We rent small robot arms and legged machines to trade fairs, film crews and schools, where they are knocked, leant on and run all day.
We need a planetary-geared joint actuator for their wrists, necks and small legs: one rotary joint, complete with motor and drive electronics.

1. Torque and speed at the output: 3.8 N m rated, up to 250 deg/s; 7.6 N m peak; 500 deg/s for short moves. The reduction is 36:1, which our control settings assume.
2. The output carries 1,490 N across or along its axis, applied at its face, one direction at a time, with no outside support.
3. Mass at most 260 g. It fits a space 60 mm across and 45 mm long, not counting the cable's plug.
4. Backlash at the output at most 15 arcmin.
5. It runs on 48 V DC and talks over CAN, both through one plug.
6. It withstands dust and splashes to IP54, works from -20 to 45 °C and lasts 20,000 hours.
7. It fits our aluminium links. The fixed link has a 48 mm pilot bore and six M2 screws on a 42.5 mm circle. The moving link has six M2.5 screws on a 25 mm circle and a 20 mm spigot, 1.5 mm long.
8. Our workshop must be able to change the motor or the electronics with hand tools and no soldering.
9. We take 1,500 a year. This is a premium product: we pay for strength and low mass, not for looks.
10. The maker is a precision turning and gear-cutting shop. It can't finish gear teeth after hardening. Its fitters assemble by hand and must not have to measure and select shims for each unit.

# The design

**What the joint has to carry**

At 36:1, 250 deg/s is 1,500 rpm at the motor and 500 deg/s is 3,000 rpm. Rated torque needs 3.8/36 = 0.106 N m from the motor before losses, and peak needs 0.211 N m. The hardest case for the structure is someone leaning on the robot: 1,490 N at the output face.

**Splitting 36:1**

One planetary stage can't do it. A 13-tooth sun would need a ring of 35 × 13 = 455 teeth, which is 182 mm across even at module 0.4. Two stages of 4:1 and 9:1 fit, both at module 0.4.

The order matters. With 9:1 on the motor side, the shaft between the stages would carry 7.6/4 = 1.9 N m, and the play of the first stage would reach the output divided by only 4. With 4:1 first, that shaft carries 7.6/9 = 0.84 N m, and the play is divided by 9. So the motor drives a 30-tooth sun, five 30-tooth planets and a 90-tooth ring. The output stage has 13, 45 and 104 teeth. Its planets are 18.8 mm across on a radius of 11.8 mm, so only three fit. A profile shift of 0.53 brings the small sun out to meet them.

At peak each output pin carries 7.6/(3 × 0.0118) = 215 N. On a plain bush of 2.5 × 3.5 mm that is 25 MPa, heavy for sintered bronze, and a bush needs 0.02 mm of play where needles need 0.01 mm, so these planets run on needles. An input pin carries 0.84/(5 × 0.012) = 14 N, and stock sintered bushes are enough.

**Teeth that stay as hobbed**

Each output tooth carries about 107 N at peak on 3.5 mm of width. The suns and planets are 16MnCr5, carburised for wear. Their flanks can't be corrected afterwards, so hardening distortion has to be absorbed by play: 0.008 mm off each output tooth and 0.02 mm off each input tooth, where it counts for less. The ring gears are broached in toughened 42CrMo4 and not hardened afterwards.

Output play is 0.016 mm at the teeth and 0.01 mm in the needles, on 11.8 mm: 7.6 arcmin. Input play is 0.04 + 0.02 mm on 12 mm, divided by 9: 1.9 arcmin. That leaves about 5 arcmin for pitch error and run-out.

**One thin bearing at the output**

Two thin ball bearings, each 4 mm wide, would sit 4 mm apart at their centres. The side load acts about 6.7 mm ahead of their middle, so the front one would see 1,490 × 6.7/4 + 745 = 3.2 kN. The pair would also be 8 mm long.

A crossed roller bearing takes thrust, side load and tilt in 5 mm. Its centre is 5.2 mm behind the face, so the tilt is 7.7 N m. On a roller circle of about 34.5 mm the load counts as 1,490 + 2 × 7.7/0.0345 = 1,940 N, and I order it for 4 kN static. A catalogue 30 × 41 × 5 would cut into the link's M2 threads, so it is 30 × 39 × 5, made to order.

**Clamping it without shims**

The front ring holds the outer race and the planet cage holds the inner race. Each stands on the race at one edge and on solid metal at the other, with 0.1 mm of relief under its screws. A small error in width tilts the clamp slightly, and the race stays gripped. The price is leverage on the M1.6 screws. A 1,490 N pull is 497 N for each cage post, and I estimate 0.65 of yield in those screws and 0.45 in the ring's.

**The motor, and where its board goes**

The motor is a bought frameless set: a stator 45 mm across with a 5.5 mm stack, and a magnet rotor with a 0.3 mm air gap. It gives 0.135 N m rated and 0.27 N m peak, so the gears may lose 22%. At 3,000 rpm it generates about 0.11 × 314 = 35 V, below the 48 V supply.

A board behind the motor would be easier to reach, but could shed its heat only through the cover, far from the link. I put it between motor and gears, round the sleeve that holds the rotor's bearings. That sleeve needs the length anyway. The board's bare underside lies on a thermal pad against an aluminium wall, which also keeps grease away. The limit is height: 1.4 mm between board and windings.

Both rotor bearings sit in this one sleeve, so the rear cover comes off without disturbing the rotor. A magnet on the rotor's end faces an angle sensor on a small board in the cover.

**Turned parts for 1,500 a year**

Nearly every piece is round and has a bearing, gear or seal seat to machine, so casting tools would save little. The gear housing, front ring and output flange are 7075, as they carry the output's load through thin walls and small threads. The shell, cover, bearing wall and board rim are 6061. The flange needs hard anodising where the seal runs, which the model doesn't call for yet. The input carrier is laser-cut C45 plate. Two spring pins key both ring gears to the housing, at 7.4/(2 × 0.02345) = 158 N each.

**No wires to route**

Motor and supply connections are plugs in slots of the shell, outside the stator. A dowel guides wall, board, shell and cover, so the plugs meet as the parts slide home. The stator's short leads are laced to its coils.

An O-ring behind the shell's radial screws is squeezed 20%. The shell's mouth is wider in front, so the screw holes pass over the ring before a ramp compresses it. A lip seal closes the output. The other joint faces take sealant.

**Building and opening it**

Pins and bearings go onto the flange, the flange into the housing, and the front ring over it. The output planets, cage, sun with input carrier, ring gears and input planets follow from behind. Then come the wall with the rotor shaft, the board and rim, the rotor hub, the shell with its stator, and the cover.

For service, eight screws free the cover with the encoder board and socket, exchanged as one piece because the socket is potted. Four more free the shell with the stator. The hub and rim then come off to release the drive board. Reassembly needs fresh sealant and an encoder calibration.

**Check against the brief**

- Ratio: met, 4 × 9 = 36.
- Rated and peak torque: to be tested. Both need 78% gear efficiency. Holding rated torque costs an estimated 5 W, which must leave through the aluminium link; a plastic link would lower the rating.
- Speed: to be tested under load; the voltage allows it.
- 1,490 N: to be tested. The bearing has a factor of 2; the cage screws are the weak point. Their 0.65 of yield leaves out preload. Before release I must work out a tightening torque that keeps the race gripped under this load without overstressing them; if there is none, the screws must grow.
- Mass: met as drawn, about 230 g. That leaves 260 - 230 = 30 g for the brake the joint still needs.
- Size: met as drawn, 53 mm across and 40.2 mm long over the socket. That leaves 45 - 40.2 = 4.8 mm of length for the brake, and whether it fits is open.
- Backlash: to be tested; 9.5 arcmin by design.
- 48 V and CAN through one plug: met, with a four-pole socket.
- IP54, temperature range and 20,000 hours: to be tested. The unfinished flanks are the main doubt for life, and the root and flank stresses of the output teeth have yet to be calculated for those hours.
- Link interfaces: met. The front ring is 48 mm across, with six M2 holes on 42.5 mm; the flange has six M2.5 threads on 25 mm and a 20 mm recess. The spigot clears the central boss by 1.7 - 1.5 = 0.2 mm.
- Service without soldering: met, by exchanging the assemblies above.
- Shop limits: met; no flank is finished after hardening and no shim is selected.
- Cost at 1,500 a year: not costed. The main bearing, lip seal and needle sets are made to order, which adds price and lead time.

One danger and one trade-off remain. A loaded joint can sink when power goes, and trap the hand of someone at the robot. Against that the rotor needs a brake that closes without power. The model has none, so this need is missed. Fairs, film sets and schools are full of people, so I don't release the joint for any of them until it has one. The brake must hold at least 3.8/36 = 0.106 N m at the rotor, for the rated load, and stop a moving arm. Still to be worked out are its type, its place next to the encoder, the supply that keeps it open, how a trapped hand is freed once it has closed, and whether it all fits in the length and mass left. The sensor reads the rotor, not the output, so the robot must home the joint after a power loss.

design.py (build123d, millimetres) builds the pieces and their assembly, and ends with product, the parts list, where each made piece names the folder of its shop programs. Its other words: bodies: what moves as one, the first standing still; joins: how the copies of a body hold; joints: a tree, each at 0 in the pose drawn; couples: gears, screws, belts and cables; cables: drawn only; order: each copy with the way it comes from, and how far; show: about six seconds of the product at work; stands: false if it is held, hung or bolted down; mounted: what a wall, door or bench holds; planet: wheels on a carrier; part_of: the larger machine; yearly: how many are made in a year; spec: the ratings, loads, sizes and flows of such a product; drives: what moves each axis; tools: tool points with their payload. Part 1 of 2:

FILE: design.py
"""Planetary robot joint actuator: 36:1, 3.8 N m rated, 48 V, 230 g.

Pieces on the joint's axis are drawn about Z, with z the depth behind the mounting face.
A turned outline is a list of corners (diameter, z) or (diameter, z, chamfer), front to rear.
"""
import math

from build123d import *


# ---- Fits, on the diameter
SLIP = 0.04
PRESS = 0.02
BEARING_FIT = 0.01
BOND_GAP = 0.02
SHRINK = 0.04  # the shell is warmed to take the stator
END_PLAY, IN_END_PLAY = 0.05, 0.1
CLAMP_RELIEF = 0.1  # under the screws of a clamp that stands on its toe and its heel
CLAMP_GAP = 0.4  # a shaft ends this far inside what its end screw clamps; a bearing may be 0.12 narrow
EDGE = 0.2
LEAD_IN = 0.3
MOUTH = 0.15  # chamfer of tapped and reamed holes

# ---- Screws
SCREW_D, SCREW_PITCH, SCREW_CLEAR = 1.6, 0.35, 1.8
SCREW_HEAD_D, SCREW_HEAD_H = 3.0, 1.6
SINK_D, COUNTERBORE_D = 3.2, 3.4
END_SCREW_D, END_SCREW_PITCH, END_SCREW_L = 2.5, 0.45, 3
END_SCREW_HEAD_D, END_SCREW_HEAD_H = 5.2, 1.0
END_THREAD_DEPTH, END_HOLE_DEPTH = 3.7, 4.4

# ---- Gears: 4:1 into 9:1
PRESSURE_ANGLE = 20
IN_THINNING, OUT_THINNING = 0.02, 0.008  # off each tooth
NEEDLE_PLAY, BUSH_PLAY = 0.01, 0.02  # with the teeth, under 15 arcmin at the flange
MODULE = 0.4
IN_SUN_TEETH, IN_PLANET_TEETH, IN_RING_TEETH, IN_PLANETS = 30, 30, 90, 5
OUT_SUN_TEETH, OUT_PLANET_TEETH, OUT_RING_TEETH, OUT_PLANETS = 13, 45, 104, 3
OUT_SUN_SHIFT, OUT_SUN_D = 0.53, 6.4  # the shift brings the sun out to its planets
IN_RATIO = 1 + IN_RING_TEETH / IN_SUN_TEETH
OUT_RATIO = 1 + OUT_RING_TEETH / OUT_SUN_TEETH
IN_ORBIT = MODULE * (IN_RING_TEETH - IN_PLANET_TEETH) / 2
OUT_ORBIT = MODULE * (OUT_RING_TEETH - OUT_PLANET_TEETH) / 2
IN_SUN_D = MODULE * (IN_SUN_TEETH + 2)
IN_PLANET_D = MODULE * (IN_PLANET_TEETH + 2)
IN_RING_BORE = MODULE * (IN_RING_TEETH - 2)
OUT_PLANET_D = MODULE * (OUT_PLANET_TEETH + 2)
OUT_RING_BORE = MODULE * (OUT_RING_TEETH - 2)
IN_WIDTH = 2.8  # as wide as the body's length leaves room for
OUT_WIDTH, NEEDLES_D = 3.5, 4.5
IN_PIN_D, IN_PIN_L, BUSH_D, BUSH_L = 3, 4, 5, 3
PIN_D = 2.5
PIN_SEAT_D, PIN_NOSE_D = PIN_D + BEARING_FIT, PIN_D - BOND_GAP  # pressed only behind the flange's recess, bonded beside it
PIN_COLLAR_D, PIN_COLLAR_T, PIN_POCKET_D, PIN_POCKET_DEPTH = 3.5, 0.6, 3.7, 0.7
WASHER_D, WASHER_T = 6, 0.2

# ---- Bought bearings: bore, outside, width
MAIN_BORE, MAIN_D, MAIN_W = 30, 39, 5  # made to order, as the catalogue's 30 x 41 x 5 would cut the mounting threads
CENTRE_BORE, CENTRE_D, CENTRE_W = 4, 11, 4
ROTOR_BORE, ROTOR_BEARING_D, ROTOR_BEARING_W = 5, 10, 4
SPACER_D, SPACER_T = 6.4, 0.5
WAVE_BORE, WAVE_D, WAVE_FREE = 8.2, 9.8, 1

# ---- Stations along the axis
FLANGE_FACE = -0.5
BOSS_FACE = 1.2
RECESS_FLOOR = 3.4
RING_BACK = 3.5
NECK_END, COLLAR_FACE = 7.5, 8.1
SHELL_FRONT, SHELL_BACK = 9.1, 26.1
RADIAL_Z = 11.5
MAIN_Z = 2.2
MAIN_BACK = MAIN_Z + MAIN_W
CENTRE_Z = 3.5
CENTRE_BACK = CENTRE_Z + CENTRE_W
FLANGE_BACK, LIP_BACK, PIN_SEAT_Z = 7.9, 8.0, 3.9
HEEL_Z = FLANGE_BACK + CLAMP_RELIEF
OUT_PLANET_Z = FLANGE_BACK + WASHER_T + END_PLAY
CAGE_FLOOR = OUT_PLANET_Z + OUT_WIDTH + END_PLAY + WASHER_T
CAGE_FRONT, CAGE_BACK = MAIN_BACK, CAGE_FLOOR + 1.1
PIN_COLLAR_Z = FLANGE_BACK - PIN_POCKET_DEPTH
OUT_RING_Z, HOUSING_BACK = 8.1, 14.4
CARRIER_Z, CARRIER_T = 13.2, 1.5
CARRIER_BACK = CARRIER_Z + CARRIER_T
BUSH_Z = CARRIER_BACK + IN_END_PLAY
IN_PLANET_Z = BUSH_Z + (BUSH_L - IN_WIDTH) / 2
IN_RING_Z, IN_RING_SEAT, WALL_SEAT, IN_RING_BACK = 14.6, 15.4, 16.6, 17.8
WALL_Z = BUSH_Z + BUSH_L + IN_END_PLAY
WALL_BACK = WALL_Z + 0.8
PAD_T, PAD_FREE, BOARD_T = 0.3, 0.4, 0.8
BOARD_Z = WALL_BACK + PAD_T
BOARD_TOP = BOARD_Z + BOARD_T
RIM_BACK = BOARD_TOP + 0.6
ROTOR_BEARING_Z = WALL_Z + 0.6
SPACER_Z = ROTOR_BEARING_Z + ROTOR_BEARING_W
SLEEVE_END = SPACER_Z + SPACER_T + ROTOR_BEARING_W
SHELL_WEB = 21.3
STATOR_Z, STACK, END_TURNS = 22.4, 5.5, 1.2
STATOR_BACK, COIL_FRONT = STATOR_Z + STACK, STATOR_Z - END_TURNS

# ---- Front ring and housing
BODY_D = 53
RING_D, SEAL_D, NECK_D = 48, 36, 47.6
SEAL_Z, SEAL_W = 0.2, 1.6
SEAL_STOP_BORE, SEAL_PRESS, LIP_SQUEEZE = 35.2, 0.15, 0.7
RING_HOLES, RING_HOLE_R, RING_SCREW_ANGLE = 6, 21.25, 30
RING_SCREW_SEAT, RING_SCREW_L = 1.8, 4
RING_RELIEF_D, RING_HEEL_BORE = 45, 45.6
MOUNT_D, MOUNT_PITCH, MOUNT_CLEAR = 2, 0.4, 2.2
RING_THREAD_DEPTH, RING_HOLE_DEPTH = 3.0, 3.7
SHELL_BORE, LIP_BORE, OUT_RING_D = 51, 36.8, 44.4
O_RING_BORE, CORD, GROOVE_W = 49, 1, 1.4  # behind the radial holes, squeezed 20%
GROOVE_D, GROOVE_Z = SHELL_BORE - 2 * 0.8 * CORD, HOUSING_BACK - GROOVE_W
SHELL_MOUTH_D, RAMP_ANGLE = GROOVE_D + 2 * CORD, 20  # the radial holes pass over the O-ring before the ramp squeezes it
RAMP_L, RAMP_END = (SHELL_MOUTH_D - SHELL_BORE) / 2 / math.tan(math.radians(RAMP_ANGLE)), GROOVE_Z + 0.1
SPIGOT_D, GROOVE_LAND_D, STACK_D = SHELL_MOUTH_D - SLIP, SHELL_BORE - 0.1, SHELL_BORE - 0.2
RADIAL_HOLES, RADIAL_SCREWS, RADIAL_SCREW_L, RADIAL_CLEAR = 8, 4, 2.5, 2  # the four spare threads can take an earth lead or cable clips
RADIAL_THREAD_DEPTH, RADIAL_HOLE_DEPTH = 2.25, 2.8
STACK_R, STACK_SCREW_L, STACK_ANGLES = 23.45, 8, [22.5 + 45 * k for k in range(8)]
STACK_THREAD_DEPTH, STACK_HOLE_DEPTH = 4.3, 4.9
SPRING_PIN_D, SPRING_PIN_L, SPRING_PIN_DEPTH, SPRING_PIN_ANGLES = 1.5, 5, 3, [146.25, 326.25]  # key both ring gears to the housing
DOWEL_D, DOWEL_L, DOWEL_R, DOWEL_ANGLE, KEYWAY_W = 2, 12, 23.6, 45, 2.1  # clocks wall, board, shell and cover, which go on one way only

# ---- Output flange and planet cage
FLANGE_D, FLANGE_COLLAR_D, FLANGE_COLLAR_T = 30.5, 32, 0.5
RECESS_D, BOSS_D, CENTRE_LIP_BORE = 20, 14.2, 9.4
OUTPUT_HOLES, OUTPUT_HOLE_R, OUTPUT_HOLE_ANGLE = 6, 12.5, 30
OUTPUT_D, OUTPUT_PITCH = 2.5, 0.45
OUTPUT_THREAD_DEPTH, OUTPUT_HOLE_DEPTH = 5, 6
CAGE_SCREW_ANGLE, CAGE_SCREW_L, NOTCH_W = 60, 8, 3.6
CAGE_D, CAGE_BORE, CAGE_POCKET_D, HEEL_D = 33.4, CENTRE_LIP_BORE, OUT_PLANET_D + 0.5, 16.6

# ---- Input stage
SPLINE_D, SUN_SHOULDER_D = 5.7, 5.4
CARRIER_ARM_W, CARRIER_FILLET = 6, 3
WALL_PILOT = 39.6
RIM_SCREWS, RIM_SCREW_R, RIM_SCREW_L, RIM_SCREW_ANGLE = 4, 21.7, 4, 33.75
RING_GEAR_HOLE_D, RING_GEAR_HOLE_R = 2.6, 22.1  # the rim screws end in these

# ---- Plugs. Both lie outside the stator, in slots of the shell, and mate as shell and cover slide home.
MOTOR_ANGLE, LINK_ANGLE, MOTOR_POLES, LINK_POLES = 0, 90, 5, 7
PLUG_ANGLES = [MOTOR_ANGLE, LINK_ANGLE]
PLUG_X, PLUG_W, PLUG_PITCH, PLUG_ENDS, PLUG_CORNER = 23.6, 2.1, 1.27, 0.2, 0.7
PLUG_PLAY, SHROUD_PLAY = 0.1, 0.2
CONTACT_D, CONTACT_L, CONTACT_MOUTH, TAIL = 0.45, 1.9, 0.9, 0.8
RECEPTACLE_H, INSULATOR_H, RECEPTACLE_HOLE, HEADER_HOLE = 2.2, 2.5, 0.7, 0.65
PLUG_FACE = BOARD_TOP + RECEPTACLE_H + SHROUD_PLAY
PLUG_L = LINK_POLES * PLUG_PITCH + 2 * PLUG_ENDS
SLOT_START, SLOT_END, SLOT_W, SLOT_CORNER = 19, PLUG_X + PLUG_W / 2 + PLUG_PLAY, 9.5, 0.75

# ---- Bearing wall, board and rim
SLEEVE_D, SLEEVE_LIP_BORE = 14, 8.8
BOARD_D, BOARD_PLAY = 40, 0.2
BOARD_ANGLE, EAR_W, FORK_W, FORK_END, BOARD_CORNER = DOWEL_ANGLE, 10, 4.5, 24.6, 1
EAR_PLAY, NOTCH_X, NOTCH_CORNER, TAIL_ROOM = 0.6, 22.35, 1.25, 1.1
EARS = [(MOTOR_ANGLE, EAR_W), (DOWEL_ANGLE, FORK_W), (LINK_ANGLE, EAR_W)]
RIM_D, RIM_LIP_BORE, RIM_SCALLOP_D = 47.4, 38.8, 4

# ---- Motor
STATOR_D, STATOR_BORE, YOKE_BORE, SHOULDER_BORE = 45, 30, 42, 43.6
SLOTS, TOOTH_W, SHOE_T, SLOT_MOUTH = 18, 2.4, 0.7, 1.2
COIL_R, COIL_L, COIL_W = 15.9, 4.7, 5.2
CORE_KEY_X, CORE_KEY_W = 23, SLOT_W - PLUG_PLAY
THERMISTOR_R, THERMISTOR_ANGLE = 20.4, -30
AIR_GAP, MAGNET_BORE = 0.3, 26
HUB_BORE, HUB_WEB_D, HUB_BOSS_D, HUB_PILOT_D = 23.6, 27, 9, 3.8
HUB_WEB_Z, HUB_WEB_BACK, HUB_BACK = SLEEVE_END + SPACER_T, 28.4, 29.9
SHAFT_END, SHAFT_FLAT, SHAFT_FLAT_Z = HUB_BACK - CLAMP_GAP, 2.0, HUB_WEB_Z - CLAMP_GAP

# ---- Encoder: a two-pole magnet on the rotor's end gives 70 mT at a sensor on the axis, where the motor's field cancels
MAGNET_D, MAGNET_T, MAGNET_POCKET_D, MAGNET_GAP = 6, 2, 6.1, 0.7
HOLDER_FLATS, HOLDER_FLOOR = 8, 1.3
STUD_L, STUD_NECK_D, STUD_NECK_L, STUD_THREAD_DEPTH, STUD_HOLE_DEPTH = 4.5, 1.9, 1.3, 4.8, 5.5
MAGNET_Z = HUB_BACK + HOLDER_FLOOR
HOLDER_BACK = MAGNET_Z + MAGNET_T
ENCODER_Z = HOLDER_BACK + MAGNET_GAP
ENCODER_TOP = ENCODER_Z + BOARD_T
ENCODER_PLAY, ENCODER_SCREW_X, ENCODER_SCREW_SPAN, ENCODER_SCREW_L = 0.1, 13, 13.4, 3
ENCODER_THREAD_DEPTH, ENCODER_HOLE_DEPTH = 2.75, 3.3

# ---- Rear cover, with a pod for the encoder board and its socket
LUGS, LUG_ANGLE, LUG_W, LUG_D, LUG_TOP = 8, 22.5, 4, 52.6, 27.4
COVER_SCREW_R, COVER_SCREW_L, COVER_THREAD_DEPTH, COVER_HOLE_DEPTH = 24.4, 3.5, 3.3, 3.9
PAN_HEAD_D, PAN_HEAD_H, PAN_SEAT_D = 2.8, 0.5, 3
COVER_SCREW_SEAT = LUG_TOP - PAN_HEAD_H
COVER_SHOULDER = STATOR_BACK + 0.1
COVER_D, COVER_STEP, COVER_CROWN_D, COVER_BACK = 46.8, 28.7, 43.4, 30.1
COVER_ROOM_D, COVER_ROOM = 41.8, 29.4
COVER_FILLET, POD_WALL = 1.6, 1.2
POD_START, POD_END, POD_W, POD_CORNER = -5.5, 17.3, 17.6, 3.8  # inside
NOSE_END, NOSE_W, NOSE_CORNER = 24.9, 12, 2.1  # inside
PARTS_START, PARTS_W, PARTS_ROOM, POD_BACK = -3.5, 10.8, ENCODER_TOP + 3.1, 38.6
SOCKET_X, SOCKET_L, SOCKET_W, SOCKET_H, SOCKET_R = 18.2, 10, 4.5, 5, 0.8
SOCKET_POLES, SOCKET_PITCH, SOCKET_PIN, SOCKET_HOLE, SOCKET_DEPTH = 4, 2, 0.5, 0.8, 4

# ---- The stator's own leads, laced to its coils in the channel in front of the yoke
WIRE_D, SENSOR_WIRE_D, WIRE_R, WIRE_START = 0.7, 0.4, 21.3, 8
PHASE_LEADS = [(20, COIL_FRONT + 0.15), (40, STATOR_Z - WIRE_D / 2), (-40, COIL_FRONT + 0.15)]  # angle of the coil, z in the channel

# ---- Pose
ROLL = -10
LEVER = 100  # of the rated load
OUTPUT_ANGLE = -38
CARRIER_ANGLE = OUTPUT_ANGLE * OUT_RATIO + 180 / OUT_SUN_TEETH
ROTOR_ANGLE = CARRIER_ANGLE * IN_RATIO

# ---- Turned outlines
RING_OUTSIDE = [(RING_D, 0, 0.4), (RING_D, RING_BACK, EDGE)]
RING_SEAL_SEAT = [(SEAL_D, 0, EDGE), (SEAL_D, SEAL_Z + SEAL_W), (SEAL_STOP_BORE, SEAL_Z + SEAL_W)]
RING_BEARING_SEAT = [(SEAL_STOP_BORE, MAIN_Z), (MAIN_D, MAIN_Z), (MAIN_D, RING_BACK - CLAMP_RELIEF, LEAD_IN),
                     (RING_RELIEF_D, RING_BACK - CLAMP_RELIEF), (RING_HEEL_BORE, RING_BACK)]

HOUSING_OUTSIDE = [(NECK_D, RING_BACK, EDGE), (NECK_D, NECK_END), (BODY_D, COLLAR_FACE, LEAD_IN), (BODY_D, SHELL_FRONT), (SPIGOT_D, SHELL_FRONT),
                   (SPIGOT_D, GROOVE_Z - RAMP_L), (GROOVE_LAND_D, GROOVE_Z), (GROOVE_D, GROOVE_Z), (GROOVE_D, HOUSING_BACK, 0.1)]
HOUSING_SEAT = [(MAIN_D, RING_BACK, LEAD_IN), (MAIN_D, MAIN_BACK), (LIP_BORE, MAIN_BACK)]
HOUSING_GEAR_SEAT = [(LIP_BORE, LIP_BACK), (OUT_RING_D, LIP_BACK), (OUT_RING_D, HOUSING_BACK, EDGE)]

FLANGE_NOSE = [(FLANGE_D, FLANGE_FACE, 0.4), (FLANGE_D, MAIN_Z - FLANGE_COLLAR_T), (FLANGE_COLLAR_D, MAIN_Z - FLANGE_COLLAR_T)]
FLANGE_SEAT = [(FLANGE_COLLAR_D, MAIN_Z), (MAIN_BORE + BEARING_FIT, MAIN_Z), (MAIN_BORE + BEARING_FIT, FLANGE_BACK, LEAD_IN),
               (HEEL_D + 2 * LEAD_IN, FLANGE_BACK), (HEEL_D, HEEL_Z)]
FLANGE_INSIDE = [(RECESS_D, FLANGE_FACE, EDGE), (RECESS_D, BOSS_FACE), (CENTRE_D + BOND_GAP, BOSS_FACE, EDGE),
                 (CENTRE_D + BOND_GAP, CENTRE_BACK), (CENTRE_LIP_BORE, CENTRE_BACK), (CENTRE_LIP_BORE, HEEL_Z)]

CAGE_OUTSIDE = [(CAGE_D, CAGE_FRONT, EDGE), (CAGE_D, CAGE_BACK, EDGE)]
CAGE_INSIDE = [(MAIN_BORE + SLIP, CAGE_FRONT, EDGE), (MAIN_BORE + SLIP, HEEL_Z), (CAGE_BORE, HEEL_Z), (CAGE_BORE, CAGE_BACK)]

PIN_SEAT = [(PIN_NOSE_D, FLANGE_FACE + END_PLAY, EDGE), (PIN_NOSE_D, PIN_SEAT_Z - EDGE), (PIN_SEAT_D, PIN_SEAT_Z), (PIN_SEAT_D, PIN_COLLAR_Z), (PIN_COLLAR_D, PIN_COLLAR_Z)]
PIN_JOURNAL = [(PIN_COLLAR_D, PIN_COLLAR_Z + PIN_COLLAR_T), (PIN_D, PIN_COLLAR_Z + PIN_COLLAR_T), (PIN_D, CAGE_BACK - END_PLAY, EDGE)]

SUN_JOURNAL = [(CENTRE_BORE - BEARING_FIT, CENTRE_Z + CLAMP_GAP, EDGE), (CENTRE_BORE - BEARING_FIT, CENTRE_BACK), (SUN_SHOULDER_D, CENTRE_BACK),
               (SUN_SHOULDER_D, FLANGE_BACK), (OUT_SUN_D, FLANGE_BACK, EDGE)]
SUN_SPLINE = [(OUT_SUN_D, CARRIER_Z), (SPLINE_D, CARRIER_Z), (SPLINE_D, CARRIER_BACK, EDGE)]

OUT_RING_OUTSIDE = [(OUT_RING_D - SLIP / 2, OUT_RING_Z, LEAD_IN), (OUT_RING_D - SLIP / 2, HOUSING_BACK), (STACK_D, HOUSING_BACK, EDGE), (STACK_D, IN_RING_SEAT, EDGE)]
OUT_RING_INSIDE = [(OUT_RING_BORE, OUT_RING_Z), (OUT_RING_BORE, IN_RING_SEAT, LEAD_IN)]

IN_RING_FRONT = [(OUT_RING_BORE - SLIP, IN_RING_Z, EDGE), (OUT_RING_BORE - SLIP, IN_RING_SEAT), (STACK_D, IN_RING_SEAT, EDGE)]
IN_RING_REAR = [(STACK_D, WALL_SEAT, EDGE), (WALL_PILOT - SLIP, WALL_SEAT), (WALL_PILOT - SLIP, IN_RING_BACK, LEAD_IN)]
IN_RING_INSIDE = [(IN_RING_BORE, IN_RING_Z), (IN_RING_BORE, IN_RING_BACK, EDGE)]

WALL_OUTSIDE = [(STACK_D, WALL_SEAT), (STACK_D, WALL_BACK, EDGE), (SLEEVE_D, WALL_BACK), (SLEEVE_D, SLEEVE_END, LEAD_IN)]
WALL_RECESS = [(WALL_PILOT, WALL_SEAT, EDGE), (WALL_PILOT, WALL_Z)]
WALL_INSIDE = [(SLEEVE_LIP_BORE, WALL_Z), (SLEEVE_LIP_BORE, ROTOR_BEARING_Z), (ROTOR_BEARING_D + BOND_GAP, ROTOR_BEARING_Z),
               (ROTOR_BEARING_D + BOND_GAP, SLEEVE_END, LEAD_IN)]

SHAFT_OUTSIDE = [(IN_SUN_D, IN_PLANET_Z, EDGE), (IN_SUN_D, IN_PLANET_Z + IN_WIDTH), (SPACER_D, IN_PLANET_Z + IN_WIDTH), (SPACER_D, ROTOR_BEARING_Z),
                 (ROTOR_BORE - BEARING_FIT, ROTOR_BEARING_Z), (ROTOR_BORE - BEARING_FIT, SHAFT_END, LEAD_IN)]

HUB_SEAT = [(MAGNET_BORE - SLIP, STATOR_Z, LEAD_IN), (MAGNET_BORE - SLIP, STATOR_BACK), (HUB_WEB_D, STATOR_BACK)]
HUB_REAR = [(HUB_WEB_D, HUB_WEB_BACK, EDGE), (HUB_BOSS_D, HUB_WEB_BACK), (HUB_BOSS_D, HUB_BACK, EDGE)]
HUB_INSIDE = [(HUB_BORE, STATOR_Z), (HUB_BORE, HUB_WEB_Z), (HUB_PILOT_D, HUB_WEB_Z), (HUB_PILOT_D, HUB_BACK)]

HOLDER_STUD = [(END_SCREW_D, HUB_BACK - STUD_L, LEAD_IN), (END_SCREW_D, HUB_BACK - STUD_NECK_L), (STUD_NECK_D, HUB_BACK - STUD_NECK_L), (STUD_NECK_D, HUB_BACK)]
HOLDER_HEAD = [(HUB_BOSS_D, HUB_BACK, LEAD_IN), (HUB_BOSS_D, HOLDER_BACK, LEAD_IN)]
HOLDER_INSIDE = [(0, HUB_BACK - STUD_L), (0, MAGNET_Z), (MAGNET_POCKET_D, MAGNET_Z), (MAGNET_POCKET_D, HOLDER_BACK, EDGE)]

RIM_OUTSIDE = [(RIM_D, WALL_BACK, EDGE), (RIM_D, RIM_BACK, EDGE)]
RIM_INSIDE = [(BOARD_D + BOARD_PLAY, WALL_BACK, EDGE), (BOARD_D + BOARD_PLAY, BOARD_TOP), (RIM_LIP_BORE, BOARD_TOP), (RIM_LIP_BORE, RIM_BACK)]

SHELL_OUTSIDE = [(BODY_D, SHELL_FRONT, EDGE), (BODY_D, SHELL_BACK, LEAD_IN)]
SHELL_GEAR_ROOM = [(SHELL_MOUTH_D, SHELL_FRONT, EDGE), (SHELL_MOUTH_D, RAMP_END - RAMP_L), (SHELL_BORE, RAMP_END), (SHELL_BORE, SHELL_WEB), (SHOULDER_BORE, SHELL_WEB)]
SHELL_MOTOR_SEAT = [(SHOULDER_BORE, STATOR_Z), (STATOR_D - SHRINK, STATOR_Z), (STATOR_D - SHRINK, SHELL_BACK, EDGE)]

COVER_SEAT_D = STATOR_D + SLIP
COVER_HOLLOW = [(COVER_SEAT_D + 2 * EDGE, SHELL_BACK), (COVER_SEAT_D, SHELL_BACK + EDGE), (COVER_SEAT_D, COVER_SHOULDER), (COVER_ROOM_D, COVER_SHOULDER), (COVER_ROOM_D, COVER_ROOM)]


# ---- Helpers
def polar(r, angle):
    return r * math.cos(math.radians(angle)), r * math.sin(math.radians(angle))


def spaced(count, start=0):
    return [start + 360 * k / count for k in range(count)]


def half_section(outside, inside=None):
    """Points (radius, z) round a turned piece, with its chamfers."""
    inside = inside or [(0, outside[0][1]), (0, outside[-1][1])]
    corners = [(Vector(c[0] / 2, c[1]), c[2] if len(c) > 2 else 0) for c in outside + inside[::-1]]
    points = []
    for k, (here, size) in enumerate(corners):
        beside = [corners[k - 1][0], corners[(k + 1) % len(corners)][0]]
        points += [here + (p - here).normalized() * size for p in beside] if size else [here]
    return [(p.X, p.Y) for p in points]


def turned(outside, inside=None):
    """The solid that an outside and an inside outline give about Z."""
    with BuildPart() as blank:
        with BuildSketch(Plane.XZ):
            Polygon(*half_section(outside, inside), align=None)
        revolve(axis=Axis.Z)
    return blank.part


def ring(bore, d, width, edge=0):
    return turned([(d, 0, edge), (d, width, edge)], [(bore, 0), (bore, width)])


def blind_hole(d, thread_depth, drill_d, drill_depth, point=140):
    """A tapped or reamed hole with its chamfer and its drilled end, from z = 0 down."""
    tip = drill_depth + drill_d / 2 / math.tan(math.radians(point / 2))
    with BuildPart() as hole:
        with BuildSketch(Plane.XZ):
            Polygon((0, 0), (d / 2 + MOUTH, 0), (d / 2, -MOUTH), (d / 2, -thread_depth), (drill_d / 2, -thread_depth), (drill_d / 2, -drill_depth), (0, -tip), align=None)
        revolve(axis=Axis.Z)
    return hole.part


def through_hole(d, depth):
    """A tapped or reamed hole with its chamfer, from z = 0 down."""
    return turned([(d, -depth), (d, -MOUTH), (d + 2 * MOUTH, 0)])


def from_front(z, r=0, angles=(0,)):
    """Hole mouths in a face that looks toward the flange."""
    return [Pos(*polar(r, a), z) * Rot(180, 0, 0) for a in angles]


def from_rear(z, r=0, angles=(0,)):
    """Hole mouths in a face that looks toward the cover."""
    return [Pos(*polar(r, a), z) for a in angles]


def from_outside(d, count):
    """Mouths of the radial holes on that diameter."""
    return [Rot(0, 0, a) * Pos(d / 2, 0, RADIAL_Z) * Rot(0, 90, 0) for a in spaced(count)]


def tooth_flanks(teeth, shift, thinning, root_d, tip_d, turn=0):
    """For each involute tooth, the points of its rising and its falling flank. The first tooth is centred at turn."""
    alpha = math.radians(PRESSURE_ANGLE)
    base = MODULE * teeth * math.cos(alpha) / 2
    thickness = MODULE * (math.pi / 2 + 2 * shift * math.tan(alpha)) - thinning
    first, last = (math.sqrt(max((d / 2 / base) ** 2 - 1, 0)) for d in (root_d, tip_d))
    rolls = [first + (last - first) * (k / 4) ** 0.7 for k in range(5)]
    flank = [(base * math.hypot(1, t), math.degrees(thickness / (MODULE * teeth) + math.tan(alpha) - alpha - t + math.atan(t))) for t in rolls]
    if root_d / 2 < base:
        flank.insert(0, (root_d / 2, flank[0][1]))
    return [([polar(r, a - half) for r, half in flank], [polar(r, a + half) for r, half in flank[::-1]]) for a in spaced(teeth, turn)]


def toothed(flanks):
    """The face inside a row of teeth."""
    edges = []
    for (rising, falling), (following, _) in zip(flanks, flanks[1:] + flanks[:1]):
        crest = (Vector(rising[-1]) + Vector(falling[0])).normalized() * math.hypot(*falling[0])
        edges += [Edge.make_spline([Vector(p) for p in rising]), Edge.make_three_point_arc(rising[-1], crest, falling[0]),
                  Edge.make_spline([Vector(p) for p in falling]), Edge.make_line(falling[-1], following[0])]
    return Face(Wire(edges))


def gear_flanks(teeth, thinning, shift=0, tip_d=None):
    return tooth_flanks(teeth, shift, thinning, MODULE * (teeth - 2.5 + 2 * shift), tip_d or MODULE * (teeth + 2 + 2 * shift) + 0.02)


def ring_flanks(teeth, thinning):
    """The gaps of a ring gear, which has a tooth at angle 0."""
    return tooth_flanks(teeth, 0, -thinning, MODULE * (teeth - 2) - 0.1, MODULE * (teeth + 2.5), 180 / teeth)


def spline_flanks():
    """The carrier's hole, which grips the shortened teeth of the output sun."""
    return gear_flanks(OUT_SUN_TEETH, OUT_THINNING + PRESS, OUT_SUN_SHIFT, SPLINE_D - PRESS)


def tooth_gaps(flanks, z, width):
    """What the hob takes from a blank between z and z + width."""
    with BuildPart() as gaps:
        with BuildSketch(Plane.XY.offset(z)):
            Circle(math.hypot(*flanks[0][0][-1]) + 1)
            add(toothed(flanks), mode=Mode.SUBTRACT)
        extrude(amount=width)
    return gaps.part


def spoke(start, end, width, corner, angles=(0,)):
    """A rounded rectangle along the radius at each angle."""
    with BuildSketch() as face:
        with Locations(*[Rot(0, 0, a) * Pos((start + end) / 2, 0) for a in angles]):
            RectangleRounded(end - start, width, corner)
    return face.sketch


def pole_places(poles, x=0, pitch=PLUG_PITCH, angle=0):
    """A row of contacts square to the radius at that angle."""
    return [Rot(0, 0, angle) * Pos(x, pitch * (k - (poles - 1) / 2)) for k in range(poles)]


def plug_slots(angles):
    return spoke(SLOT_START, SLOT_END, SLOT_W, SLOT_CORNER, angles)


def keyway():
    return spoke(SLOT_START, DOWEL_R + KEYWAY_W / 2, KEYWAY_W, SLOT_CORNER, [DOWEL_ANGLE])


def receptacle_notches():
    """Clear the receptacles in the rim, and their tails in the wall."""
    return spoke(NOTCH_X, BODY_D / 2, EAR_W + 2 * EAR_PLAY, NOTCH_CORNER, PLUG_ANGLES)


# ---- Made pieces
def make_front_ring():
    """Holds the seal and is the mounting face. It is a clamp, its toe on the main bearing's outer race and its heel on the housing's edge."""
    with BuildPart() as part:
        add(turned(RING_OUTSIDE, RING_SEAL_SEAT + RING_BEARING_SEAT))
        with Locations(*from_front(0, RING_HOLE_R, spaced(RING_HOLES, RING_SCREW_ANGLE))):
            CounterBoreHole(SCREW_CLEAR / 2, COUNTERBORE_D / 2, RING_SCREW_SEAT)
        with Locations(*from_front(0, RING_HOLE_R, spaced(RING_HOLES))):
            add(through_hole(MOUNT_CLEAR, RING_BACK), mode=Mode.SUBTRACT)
    return part.part


def make_gear_housing():
    """Seat of the main bearing and of the output stage's ring gear, and spigot of the shell."""
    with BuildPart() as part:
        add(turned(HOUSING_OUTSIDE, HOUSING_SEAT + HOUSING_GEAR_SEAT))
        with Locations(*from_front(RING_BACK, RING_HOLE_R, spaced(RING_HOLES, RING_SCREW_ANGLE))):
            add(blind_hole(SCREW_D, RING_THREAD_DEPTH, SCREW_D - SCREW_PITCH, RING_HOLE_DEPTH), mode=Mode.SUBTRACT)
        with Locations(*from_front(RING_BACK, RING_HOLE_R, spaced(RING_HOLES))):
            add(blind_hole(MOUNT_D, RING_THREAD_DEPTH, MOUNT_D - MOUNT_PITCH, RING_HOLE_DEPTH), mode=Mode.SUBTRACT)
        with Locations(*from_rear(HOUSING_BACK, STACK_R, STACK_ANGLES)):
            add(blind_hole(SCREW_D, STACK_THREAD_DEPTH, SCREW_D - SCREW_PITCH, STACK_HOLE_DEPTH), mode=Mode.SUBTRACT)
        with Locations(*from_rear(HOUSING_BACK, STACK_R, SPRING_PIN_ANGLES)):
            add(blind_hole(SPRING_PIN_D, SPRING_PIN_DEPTH, SPRING_PIN_D, SPRING_PIN_DEPTH + EDGE), mode=Mode.SUBTRACT)
        with Locations(*from_outside(SPIGOT_D, RADIAL_HOLES)):
            add(blind_hole(SCREW_D, RADIAL_THREAD_DEPTH, SCREW_D - SCREW_PITCH, RADIAL_HOLE_DEPTH, 118), mode=Mode.SUBTRACT)
    return part.part


def flange_recess():
    """The groove round the boss, with a notch for each cage screw."""
    with BuildSketch() as face:
        Circle(RECESS_D / 2)
        with PolarLocations(OUT_ORBIT - NOTCH_W / 2, OUT_PLANETS, CAGE_SCREW_ANGLE):
            SlotCenterToCenter(NOTCH_W, NOTCH_W)
        Circle(BOSS_D / 2, mode=Mode.SUBTRACT)
    return face.sketch


def make_output_flange():
    """The output face and the front half of the output carrier."""
    with BuildPart() as part:
        add(turned(FLANGE_NOSE + FLANGE_SEAT, FLANGE_INSIDE))
        with BuildSketch(Plane.XY.offset(FLANGE_FACE)):
            add(flange_recess())
        extrude(amount=RECESS_FLOOR - FLANGE_FACE, mode=Mode.SUBTRACT)
        with Locations(*from_rear(FLANGE_BACK, OUT_ORBIT, spaced(OUT_PLANETS))):
            CounterBoreHole(PIN_D / 2, PIN_POCKET_D / 2, PIN_POCKET_DEPTH)
        with Locations(*from_front(RECESS_FLOOR, OUT_ORBIT, spaced(OUT_PLANETS, CAGE_SCREW_ANGLE))):
            Hole(SCREW_CLEAR / 2)
        with Locations(*from_front(FLANGE_FACE, OUTPUT_HOLE_R, spaced(OUTPUT_HOLES, OUTPUT_HOLE_ANGLE))):
            add(blind_hole(OUTPUT_D, OUTPUT_THREAD_DEPTH, OUTPUT_D - OUTPUT_PITCH, OUTPUT_HOLE_DEPTH), mode=Mode.SUBTRACT)
    return part.part


def make_planet_cage():
    """The rear half of the output carrier. Each post is a clamp, its toe on the main bearing's inner race and its heel near the axis."""
    with BuildPart() as part:
        add(turned(CAGE_OUTSIDE, CAGE_INSIDE))
        with BuildSketch(Plane.XY.offset(CAGE_FRONT)):
            with PolarLocations(OUT_ORBIT, OUT_PLANETS):
                Circle(CAGE_POCKET_D / 2)
        extrude(amount=CAGE_FLOOR - CAGE_FRONT, mode=Mode.SUBTRACT)
        with Locations(*from_front(CAGE_FLOOR, OUT_ORBIT, spaced(OUT_PLANETS))):
            add(through_hole(PIN_D + PRESS, CAGE_BACK - CAGE_FLOOR), mode=Mode.SUBTRACT)
        with Locations(*from_front(HEEL_Z, OUT_ORBIT, spaced(OUT_PLANETS, CAGE_SCREW_ANGLE))):
            add(through_hole(SCREW_D, CAGE_BACK - HEEL_Z), mode=Mode.SUBTRACT)
    return part.part


def make_output_pin():
    """The needles' inner raceway. Its collar is shut in between the flange and the thrust washer."""
    return turned(PIN_SEAT + PIN_JOURNAL)


def planet_outline(d, bore, width):
    return [(d, 0, EDGE), (d, width, EDGE)], [(bore, 0, EDGE), (bore, width, EDGE)]


def make_output_planet():
    with BuildPart() as part:
        add(turned(*planet_outline(OUT_PLANET_D, NEEDLES_D, OUT_WIDTH)))
        add(tooth_gaps(gear_flanks(OUT_PLANET_TEETH, OUT_THINNING), 0, OUT_WIDTH), mode=Mode.SUBTRACT)
    return part.part


def make_input_planet():
    with BuildPart() as part:
        add(turned(*planet_outline(IN_PLANET_D, BUSH_D, IN_WIDTH)))
        add(tooth_gaps(gear_flanks(IN_PLANET_TEETH, IN_THINNING), 0, IN_WIDTH), mode=Mode.SUBTRACT)
    return part.part


def make_output_sun():
    """Runs in the boss's bearing. Its teeth, turned shorter at the rear, are the carrier's spline."""
    with BuildPart() as part:
        add(turned(SUN_JOURNAL + SUN_SPLINE))
        with Locations(*from_front(SUN_JOURNAL[0][1])):
            add(blind_hole(END_SCREW_D, END_THREAD_DEPTH, END_SCREW_D - END_SCREW_PITCH, END_HOLE_DEPTH), mode=Mode.SUBTRACT)
        add(tooth_gaps(gear_flanks(OUT_SUN_TEETH, OUT_THINNING, OUT_SUN_SHIFT), CENTRE_BACK, CARRIER_BACK - CENTRE_BACK), mode=Mode.SUBTRACT)
    return part.part


def carrier_outline():
    with BuildSketch() as face:
        with PolarLocations(IN_ORBIT / 2, IN_PLANETS):
            SlotCenterToCenter(IN_ORBIT, CARRIER_ARM_W)
        fillet([v for v in face.vertices() if math.hypot(v.X, v.Y) < IN_ORBIT - 1], CARRIER_FILLET)
    return face.sketch


def make_input_carrier():
    with BuildPart() as part:
        with BuildSketch():
            add(carrier_outline())
            add(toothed(spline_flanks()), mode=Mode.SUBTRACT)
        extrude(amount=CARRIER_T)
        with Locations(*from_rear(CARRIER_T, IN_ORBIT, spaced(IN_PLANETS))):
            add(through_hole(IN_PIN_D - PRESS, CARRIER_T), mode=Mode.SUBTRACT)
    return part.part


def ring_gear_holes(face):
    """The screw and spring pin holes that run through both ring gears, from a rear face."""
    with BuildPart() as holes:
        with Locations(*from_rear(face, STACK_R, STACK_ANGLES)):
            Cylinder(SCREW_CLEAR / 2, face - HOUSING_BACK, align=(Align.CENTER, Align.CENTER, Align.MAX))
        with Locations(*from_rear(face, STACK_R, SPRING_PIN_ANGLES)):
            add(through_hole(SPRING_PIN_D, face - HOUSING_BACK))
    return holes.part


def make_intermediate_ring():
    """The output stage's ring gear, open right through. Its flange closes the O-ring's groove, and its tooth tips centre the input ring gear."""
    with BuildPart() as part:
        add(turned(OUT_RING_OUTSIDE, OUT_RING_INSIDE))
        add(ring_gear_holes(IN_RING_SEAT), mode=Mode.SUBTRACT)
        with BuildSketch(Plane.XY.offset(OUT_RING_Z)):
            add(toothed(ring_flanks(OUT_RING_TEETH, OUT_THINNING)))
        extrude(amount=IN_RING_SEAT - OUT_RING_Z, mode=Mode.SUBTRACT)
    return part.part


def make_input_ring_gear():
    """Has a spigot on each side: one in the intermediate ring, one in the bearing wall."""
    with BuildPart() as part:
        add(turned(IN_RING_FRONT + IN_RING_REAR, IN_RING_INSIDE))
        add(ring_gear_holes(WALL_SEAT), mode=Mode.SUBTRACT)
        with Locations(*from_rear(WALL_SEAT, DOWEL_R, [DOWEL_ANGLE])):
            add(through_hole(KEYWAY_W, WALL_SEAT - IN_RING_SEAT), mode=Mode.SUBTRACT)
        with PolarLocations(RING_GEAR_HOLE_R, RIM_SCREWS, RIM_SCREW_ANGLE):
            Hole(RING_GEAR_HOLE_D / 2)
        with BuildSketch(Plane.XY.offset(IN_RING_Z)):
            add(toothed(ring_flanks(IN_RING_TEETH, IN_THINNING)))
        extrude(amount=IN_RING_BACK - IN_RING_Z, mode=Mode.SUBTRACT)
    return part.part


def make_bearing_wall():
    """Keeps the grease from the board and takes its heat. The sleeve holds the rotor's bearings and centres the board."""
    with BuildPart() as part:
        add(turned(WALL_OUTSIDE, WALL_RECESS + WALL_INSIDE))
        with Locations(*from_rear(WALL_BACK, STACK_R, STACK_ANGLES)):
            Hole(SCREW_CLEAR / 2)
        with Locations(*from_rear(WALL_BACK, DOWEL_R, [DOWEL_ANGLE])):
            add(through_hole(DOWEL_D, WALL_BACK - WALL_SEAT), mode=Mode.SUBTRACT)
        with Locations(*from_rear(WALL_BACK, RIM_SCREW_R, spaced(RIM_SCREWS, RIM_SCREW_ANGLE))):
            add(through_hole(SCREW_D, WALL_BACK - WALL_SEAT), mode=Mode.SUBTRACT)
        with BuildSketch(Plane.XY.offset(WALL_BACK)):
            add(receptacle_notches())
        extrude(amount=-TAIL_ROOM, mode=Mode.SUBTRACT)
    return part.part


def make_rotor_shaft():
    """The input sun, cut on the rotor's shaft."""
    with BuildPart() as part:
        add(turned(SHAFT_OUTSIDE))
        with Locations(*from_rear(SHAFT_END)):
            add(blind_hole(END_SCREW_D, STUD_THREAD_DEPTH, END_SCREW_D - END_SCREW_PITCH, STUD_HOLE_DEPTH), mode=Mode.SUBTRACT)
        with Locations((SHAFT_FLAT - BEARING_FIT, 0, SHAFT_FLAT_Z)):
            Box(ROTOR_BORE, ROTOR_BORE, ROTOR_BORE, align=(Align.MIN, Align.CENTER, Align.MIN), mode=Mode.SUBTRACT)
        add(tooth_gaps(gear_flanks(IN_SUN_TEETH, IN_THINNING), IN_PLANET_Z, IN_WIDTH), mode=Mode.SUBTRACT)
    return part.part


def hub_hole():
    """A circle with a flat toward +X."""
    with BuildSketch() as face:
        Circle((ROTOR_BORE + BEARING_FIT) / 2)
        with Locations((SHAFT_FLAT + BEARING_FIT, 0)):
            Rectangle(ROTOR_BORE, ROTOR_BORE, align=(Align.MIN, Align.CENTER), mode=Mode.SUBTRACT)
    return face.sketch


def make_rotor_hub():
    """A steel cup over the sleeve, which carries the magnets and closes their flux."""
    with BuildPart() as part:
        add(turned(HUB_SEAT + HUB_REAR, HUB_INSIDE))
        with BuildSketch(Plane.XY.offset(HUB_WEB_Z)):
            add(hub_hole())
        extrude(amount=HUB_BACK - HUB_WEB_Z, mode=Mode.SUBTRACT)
    return part.part


def make_magnet_holder():
    """A screw with a wide hexagon head, which clamps the hub and the bearings' inner races. The head holds the encoder's magnet."""
    with BuildPart() as part:
        add(turned(HOLDER_STUD + HOLDER_HEAD, HOLDER_INSIDE))
        with BuildSketch(Plane.XY.offset(HUB_BACK)):
            Circle(HUB_BOSS_D)
            RegularPolygon(HOLDER_FLATS / 2, 6, major_radius=False, mode=Mode.SUBTRACT)
        extrude(amount=HOLDER_BACK - HUB_BACK, mode=Mode.SUBTRACT)
    return part.part


def drive_board_outline():
    """A ring with an ear for each receptacle, and between them a fork on the dowel."""
    with BuildSketch() as face:
        Circle(BOARD_D / 2)
        add(spoke(0, SLOT_END, EAR_W, BOARD_CORNER, [a - BOARD_ANGLE for a in PLUG_ANGLES]))
        Rectangle(FORK_END, FORK_W, align=(Align.MIN, Align.CENTER))
        fillet([v for v in face.vertices() if math.hypot(v.X, v.Y) < BOARD_D / 2 + 0.01], BOARD_CORNER)
        with Locations((DOWEL_R + KEYWAY_W / 2, 0)):
            SlotCenterToCenter(KEYWAY_W + BOARD_PLAY, KEYWAY_W, mode=Mode.SUBTRACT)
        Circle((SLEEVE_D + BOARD_PLAY) / 2, mode=Mode.SUBTRACT)
    return face.sketch


def make_drive_board():
    with BuildPart() as part:
        with BuildSketch():
            add(drive_board_outline())
            with Locations(*pole_places(MOTOR_POLES, PLUG_X, angle=MOTOR_ANGLE - BOARD_ANGLE), *pole_places(LINK_POLES, PLUG_X, angle=LINK_ANGLE - BOARD_ANGLE)):
                Circle(RECEPTACLE_HOLE / 2, mode=Mode.SUBTRACT)
        extrude(amount=BOARD_T)
    return part.part


def pod_outline(grow=0, angle=LINK_ANGLE):
    """The encoder board's room in the cover, from the axis out to the link's plug, grown by so much."""
    with BuildSketch() as face:
        add(spoke(POD_START - grow, POD_END + grow, POD_W + 2 * grow, POD_CORNER + grow, [angle]))
        add(spoke(0, NOSE_END + grow, NOSE_W + 2 * grow, NOSE_CORNER + grow, [angle]))
        fillet(face.vertices().sort_by_distance(polar(POD_END, angle))[:2], COVER_FILLET)
    return face.sketch


def encoder_screw_places(z=0):
    return [Pos(ENCODER_SCREW_X, side * ENCODER_SCREW_SPAN / 2, z) * Rot(180, 0, 0) for side in (-1, 1)]


def encoder_board_outline():
    with BuildSketch() as face:
        add(pod_outline(-ENCODER_PLAY, 0))
        with Locations(*[p.position for p in encoder_screw_places()]):
            Circle(SCREW_CLEAR / 2, mode=Mode.SUBTRACT)
    return face.sketch


def make_encoder_board():
    """Carries the angle sensor, the socket and the supply's surge clamp."""
    with BuildPart() as part:
        with BuildSketch():
            add(encoder_board_outline())
            with Locations(*pole_places(LINK_POLES, PLUG_X)):
                Circle(HEADER_HOLE / 2, mode=Mode.SUBTRACT)
            with Locations(*pole_places(SOCKET_POLES, SOCKET_X, SOCKET_PITCH)):
                Circle(SOCKET_HOLE / 2, mode=Mode.SUBTRACT)
        extrude(amount=BOARD_T)
    return part.part


def make_board_rim():
    """Presses the board's edge toward the wall, and leads its heat away. It bridges the board's ears and fork."""
    with BuildPart() as part:
        add(turned(RIM_OUTSIDE, RIM_INSIDE))
        with Locations(*from_rear(RIM_BACK, RIM_SCREW_R, spaced(RIM_SCREWS, RIM_SCREW_ANGLE))):
            CounterSinkHole(SCREW_CLEAR / 2, SINK_D / 2, counter_sink_angle=90)
        with Locations(*from_rear(RIM_BACK, STACK_R, [*STACK_ANGLES, DOWEL_ANGLE])):
            Hole(RIM_SCALLOP_D / 2)
        with BuildSketch(Plane.XY.offset(WALL_BACK)):
            for angle, width in EARS:
                Rectangle(RIM_D, width + 2 * EAR_PLAY, rotation=angle, align=(Align.MIN, Align.CENTER))
        extrude(amount=BOARD_TOP - WALL_BACK, mode=Mode.SUBTRACT)
        with BuildSketch(Plane.XY.offset(BOARD_TOP)):
            add(receptacle_notches())
        extrude(amount=RIM_BACK - BOARD_TOP, mode=Mode.SUBTRACT)
    return part.part


def make_shell():
    """Holds the stator, and closes over the board and the gears. It slides on along the dowel, and its slots guide the plugs."""
    with BuildPart() as part:
        add(turned(SHELL_OUTSIDE, SHELL_GEAR_ROOM + SHELL_MOTOR_SEAT))
        with Locations(*from_outside(BODY_D, RADIAL_HOLES)):
            CounterSinkHole(RADIAL_CLEAR / 2, SINK_D / 2, depth=2, counter_sink_angle=90)
        with Locations(*from_rear(SHELL_BACK, COVER_SCREW_R, spaced(LUGS, LUG_ANGLE))):
            add(blind_hole(SCREW_D, COVER_THREAD_DEPTH, SCREW_D - SCREW_PITCH, COVER_HOLE_DEPTH), mode=Mode.SUBTRACT)
        with BuildSketch(Plane.XY.offset(SHELL_WEB)):
            add(plug_slots(PLUG_ANGLES))
            add(keyway())
        extrude(amount=SHELL_BACK - SHELL_WEB, mode=Mode.SUBTRACT)
    return part.part


def cover_outline(d, arms, plate=False):
    """A disc with arms (angle, width). The plate fills in between the lugs that have slots and keyway under them."""
    with BuildSketch() as face:
        for angle, width in arms:
            Rectangle(BODY_D, width, rotation=angle, align=(Align.MIN, Align.CENTER))
        if plate:
            Polygon((0, 0), *[polar(BODY_D, a) for a in (MOTOR_ANGLE - LUG_ANGLE, DOWEL_ANGLE, LINK_ANGLE + LUG_ANGLE)], align=None)
        Circle(LUG_D / 2, mode=Mode.INTERSECT)
        Circle(d / 2)
        fillet([v for v in face.vertices() if math.hypot(v.X, v.Y) < d / 2 + 0.01], COVER_FILLET)
    return face.sketch


def cover_levels():
    """Name, outline, front and back of each level of the cover's outside."""
    nose = (LINK_ANGLE, NOSE_W + 2 * POD_WALL)
    bosses = [nose, (MOTOR_ANGLE, SLOT_W + 2 * POD_WALL), (DOWEL_ANGLE, KEYWAY_W + 2 * POD_WALL)]
    with BuildSketch() as pod:
        add(pod_outline(POD_WALL))
        Circle(LUG_D / 2, mode=Mode.INTERSECT)
    return [("lugs", cover_outline(COVER_D, [(a, LUG_W) for a in spaced(LUGS, LUG_ANGLE)], plate=True), SHELL_BACK, LUG_TOP),
            ("drum", cover_outline(COVER_D, bosses), LUG_TOP, COVER_STEP), ("crown", cover_outline(COVER_CROWN_D, [nose]), COVER_STEP, COVER_BACK),
            ("pod", pod.sketch, COVER_BACK, POD_BACK)]


def parts_room():
    return spoke(PARTS_START, NOSE_END, PARTS_W, NOSE_CORNER, [LINK_ANGLE])


def socket_window():
    half = SOCKET_W / 2 + PLUG_PLAY
    return spoke(SOCKET_X - half, SOCKET_X + half, SOCKET_L + 2 * PLUG_PLAY, SOCKET_R, [LINK_ANGLE])

def make_rear_cover():
    """Centres on the stator, seats on the shell and carries the encoder board in its pod."""
    with BuildPart() as part:
        for _, outline, front, back in cover_levels():
            with BuildSketch(Plane.XY.offset(front)):
                add(outline)
            extrude(amount=back - front)
        add(turned(COVER_HOLLOW), mode=Mode.SUBTRACT)
        for outline, floor in ((plug_slots([MOTOR_ANGLE]), COVER_SHOULDER), (keyway(), COVER_SHOULDER), (pod_outline(), ENCODER_TOP),
                               (parts_room(), PARTS_ROOM), (socket_window(), POD_BACK)):
            with BuildSketch(Plane.XY.offset(SHELL_BACK)):
                add(outline)
            extrude(amount=floor - SHELL_BACK, mode=Mode.SUBTRACT)
        with Locations(*[Rot(0, 0, LINK_ANGLE) * p for p in encoder_screw_places(ENCODER_TOP)]):
            add(blind_hole(SCREW_D, ENCODER_THREAD_DEPTH, SCREW_D - SCREW_PITCH, ENCODER_HOLE_DEPTH), mode=Mode.SUBTRACT)
        with Locations(*from_rear(COVER_BACK, COVER_SCREW_R, spaced(LUGS, LUG_ANGLE))):
            CounterBoreHole(SCREW_CLEAR / 2, PAN_SEAT_D / 2, COVER_BACK - COVER_SCREW_SEAT)
    return part.part


# ---- Bought pieces
def make_inner_race(bore, d, width, share=0.3):
    land = bore + share * (d - bore)
    return turned([(land, 0), (land, width)], [(bore, 0, EDGE), (bore, width, EDGE)])


def make_outer_race(bore, d, width, share=0.3):
    """With its balls or rollers and their shields, which stand back from the faces."""
    land, inner = d - share * (d - bore), bore + share * (d - bore) + 0.1
    return turned([(d, 0, EDGE), (d, width, EDGE)], [(land, 0), (land, EDGE), (inner, EDGE), (inner, width - EDGE), (land, width - EDGE), (land, width)])


def make_seal():
    """A rubber-covered lip seal, at its free sizes."""
    lip = FLANGE_D - LIP_SQUEEZE
    return turned([(SEAL_D + SEAL_PRESS, 0, 0.1), (SEAL_D + SEAL_PRESS, SEAL_W, EDGE)],
                  [(34.4, 0), (34, 0.2), (31.2, 0.2), (lip, 0.9), (lip, 1.2), (31.6, 1.2), (32.2, 0.8), (34.6, 0.8), (34.6, SEAL_W)])


def make_pin(d, length):
    return turned([(d, 0, EDGE), (d, length, EDGE)])


def make_spring_pin():
    """ISO 8752, at its fitted size."""
    with BuildPart() as part:
        add(ring(0.9, SPRING_PIN_D, SPRING_PIN_L, EDGE))
        Box(SPRING_PIN_D, 0.1, SPRING_PIN_L, align=(Align.MIN, Align.CENTER, Align.MIN), mode=Mode.SUBTRACT)
    return part.part


def make_socket_screw(length):
    """ISO 4762."""
    with BuildPart() as part:
        add(turned([(SCREW_D, -length, EDGE), (SCREW_D, 0), (SCREW_HEAD_D, 0), (SCREW_HEAD_D, SCREW_HEAD_H, 0.15)]))
        with BuildSketch(Plane.XY.offset(SCREW_HEAD_H)):
            RegularPolygon(0.75, 6, major_radius=False)
        extrude(amount=-0.9, mode=Mode.SUBTRACT)
    return part.part


def cross_recessed(outline):
    top = outline[-1][1]
    with BuildPart() as part:
        add(turned(outline))
        for plane in (Plane.XZ, Plane.YZ):
            with BuildSketch(plane):
                Polygon((-0.85, top), (-0.3, top - 0.8), (0.3, top - 0.8), (0.85, top), align=None)
            extrude(amount=0.22, both=True, mode=Mode.SUBTRACT)
    return part.part


def make_countersunk_screw(length):
    """DIN 965."""
    return cross_recessed([(SCREW_D, -length, EDGE), (SCREW_D, -(SINK_D - SCREW_D) / 2), (SCREW_HEAD_D, -(SINK_D - SCREW_HEAD_D) / 2), (SCREW_HEAD_D, 0)])


def make_cover_screw():
    """Low pan head."""
    return cross_recessed([(SCREW_D, -COVER_SCREW_L, EDGE), (SCREW_D, 0), (PAN_HEAD_D, 0), (PAN_HEAD_D, PAN_HEAD_H, EDGE)])


def make_end_screw():
    """Thin head, hexagon socket."""
    with BuildPart() as part:
        add(turned([(END_SCREW_D, -END_SCREW_L, EDGE), (END_SCREW_D, 0), (END_SCREW_HEAD_D, 0), (END_SCREW_HEAD_D, END_SCREW_HEAD_H, EDGE)]))
        with BuildSketch(Plane.XY.offset(END_SCREW_HEAD_H)):
            RegularPolygon(0.65, 6, major_radius=False)
        extrude(amount=-1.3, mode=Mode.SUBTRACT)
    return part.part


def core_outline():
    """The outside of the laminations, with the key that takes their torque into the shell's slot."""
    with BuildSketch() as face:
        Circle(STATOR_D / 2)
        Rectangle(CORE_KEY_X, CORE_KEY_W, align=(Align.MIN, Align.CENTER))
    return face.sketch


def make_stator():
    with BuildPart() as part:
        with BuildSketch():
            add(core_outline())
            Circle(YOKE_BORE / 2, mode=Mode.SUBTRACT)
        extrude(amount=STACK)
        with BuildSketch():
            Circle(STATOR_BORE / 2 + SHOE_T)
            with PolarLocations(STATOR_BORE / 2, SLOTS, 180 / SLOTS):
                Rectangle(4 * SHOE_T, SLOT_MOUTH, mode=Mode.SUBTRACT)
            with PolarLocations(STATOR_BORE / 2, SLOTS):
                Rectangle((YOKE_BORE - STATOR_BORE) / 2 + 0.5, TOOTH_W, align=(Align.MIN, Align.CENTER))
            Circle(STATOR_BORE / 2, mode=Mode.SUBTRACT)
        extrude(amount=STACK)
    return part.part


def make_coil():
    with BuildPart() as part:
        with BuildSketch(Plane.YZ):
            RectangleRounded(COIL_W, STACK + 2 * END_TURNS, END_TURNS)
            Rectangle(TOOTH_W, STACK, mode=Mode.SUBTRACT)
        extrude(amount=COIL_L)
    return part.part


def make_thermistor():
    return turned([(1.2, 0, 0.3), (1.2, 3, 0.3)])


def make_thermal_pad():
    with BuildPart() as part:
        with BuildSketch():
            Circle(BOARD_D / 2 - BOARD_PLAY)
            Circle(SLEEVE_D / 2 + 2 * BOARD_PLAY, mode=Mode.SUBTRACT)
        extrude(amount=PAD_FREE)
    return part.part


def make_receptacle(poles):
    """A low strip of turned spring contacts, each with a funnel."""
    with BuildPart() as part:
        with BuildSketch():
            RectangleRounded(PLUG_W, poles * PLUG_PITCH + 2 * PLUG_ENDS, PLUG_CORNER)
        extrude(amount=RECEPTACLE_H)
        with Locations(*[Pos(0, 0, RECEPTACLE_H) * p for p in pole_places(poles)]):
            CounterSinkHole(CONTACT_D / 2, CONTACT_MOUTH / 2, depth=CONTACT_L, counter_sink_angle=90)
        with BuildSketch():
            with Locations(*pole_places(poles)):
                Circle(CONTACT_D / 2)
        extrude(amount=-BOARD_T - TAIL)
    return part.part


def make_link_header():
    """A stacking header that reaches from the encoder board past the stator to the drive board."""
    with BuildPart() as part:
        with BuildSketch(Plane.XY.offset(PLUG_FACE - CONTACT_L)):
            with Locations(*pole_places(LINK_POLES)):
                Circle(CONTACT_D / 2)
        extrude(amount=ENCODER_TOP + TAIL - PLUG_FACE + CONTACT_L)
        for z in (PLUG_FACE, ENCODER_Z - INSULATOR_H):
            with BuildSketch(Plane.XY.offset(z)):
                RectangleRounded(PLUG_W, PLUG_L, PLUG_CORNER)
            extrude(amount=INSULATOR_H)
    return part.part


def make_motor_plug():
    """Moulded on the core's key, with a shroud round the receptacle. The winding's leads end in it."""
    with BuildPart() as part:
        with BuildSketch(Plane.XY.offset(COIL_FRONT)):
            add(spoke(YOKE_BORE / 2, PLUG_X + PLUG_W / 2, PLUG_L, PLUG_CORNER))
        extrude(amount=SHELL_BACK - COIL_FRONT)
        with BuildSketch(Plane.XY.offset(STATOR_Z)):
            add(core_outline())
        extrude(amount=STACK, mode=Mode.SUBTRACT)
        with BuildSketch(Plane.XY.offset(COIL_FRONT)):
            add(spoke(PLUG_X - PLUG_W / 2 - SHROUD_PLAY, BODY_D / 2, MOTOR_POLES * PLUG_PITCH + 2 * (PLUG_ENDS + SHROUD_PLAY), PLUG_CORNER))
        extrude(amount=PLUG_FACE - COIL_FRONT, mode=Mode.SUBTRACT)
        with BuildSketch(Plane.XY.offset(PLUG_FACE)):
            with Locations(*pole_places(MOTOR_POLES, PLUG_X)):
                Circle(CONTACT_D / 2)
        extrude(amount=-CONTACT_L)
    return part.part


def make_socket():
    """Four poles, with a key slot in one wall."""
    with BuildPart() as part:
        with BuildSketch():
            RectangleRounded(SOCKET_W, SOCKET_L, SOCKET_R)
        extrude(amount=SOCKET_H)
        with BuildSketch(Plane.XY.offset(SOCKET_H)):
            Rectangle(SOCKET_W - 1.2, SOCKET_L - 1.2)
            with Locations((0.6 - SOCKET_W / 2, 0)):
                Rectangle(0.6, 2 * SOCKET_PITCH)
        extrude(amount=-SOCKET_DEPTH, mode=Mode.SUBTRACT)
        with BuildSketch(Plane.XY.offset(-BOARD_T - TAIL)):
            with Locations(*pole_places(SOCKET_POLES, pitch=SOCKET_PITCH)):
                Rectangle(SOCKET_PIN, SOCKET_PIN)
        extrude(amount=BOARD_T + TAIL + SOCKET_H - 0.5)
    return part.part
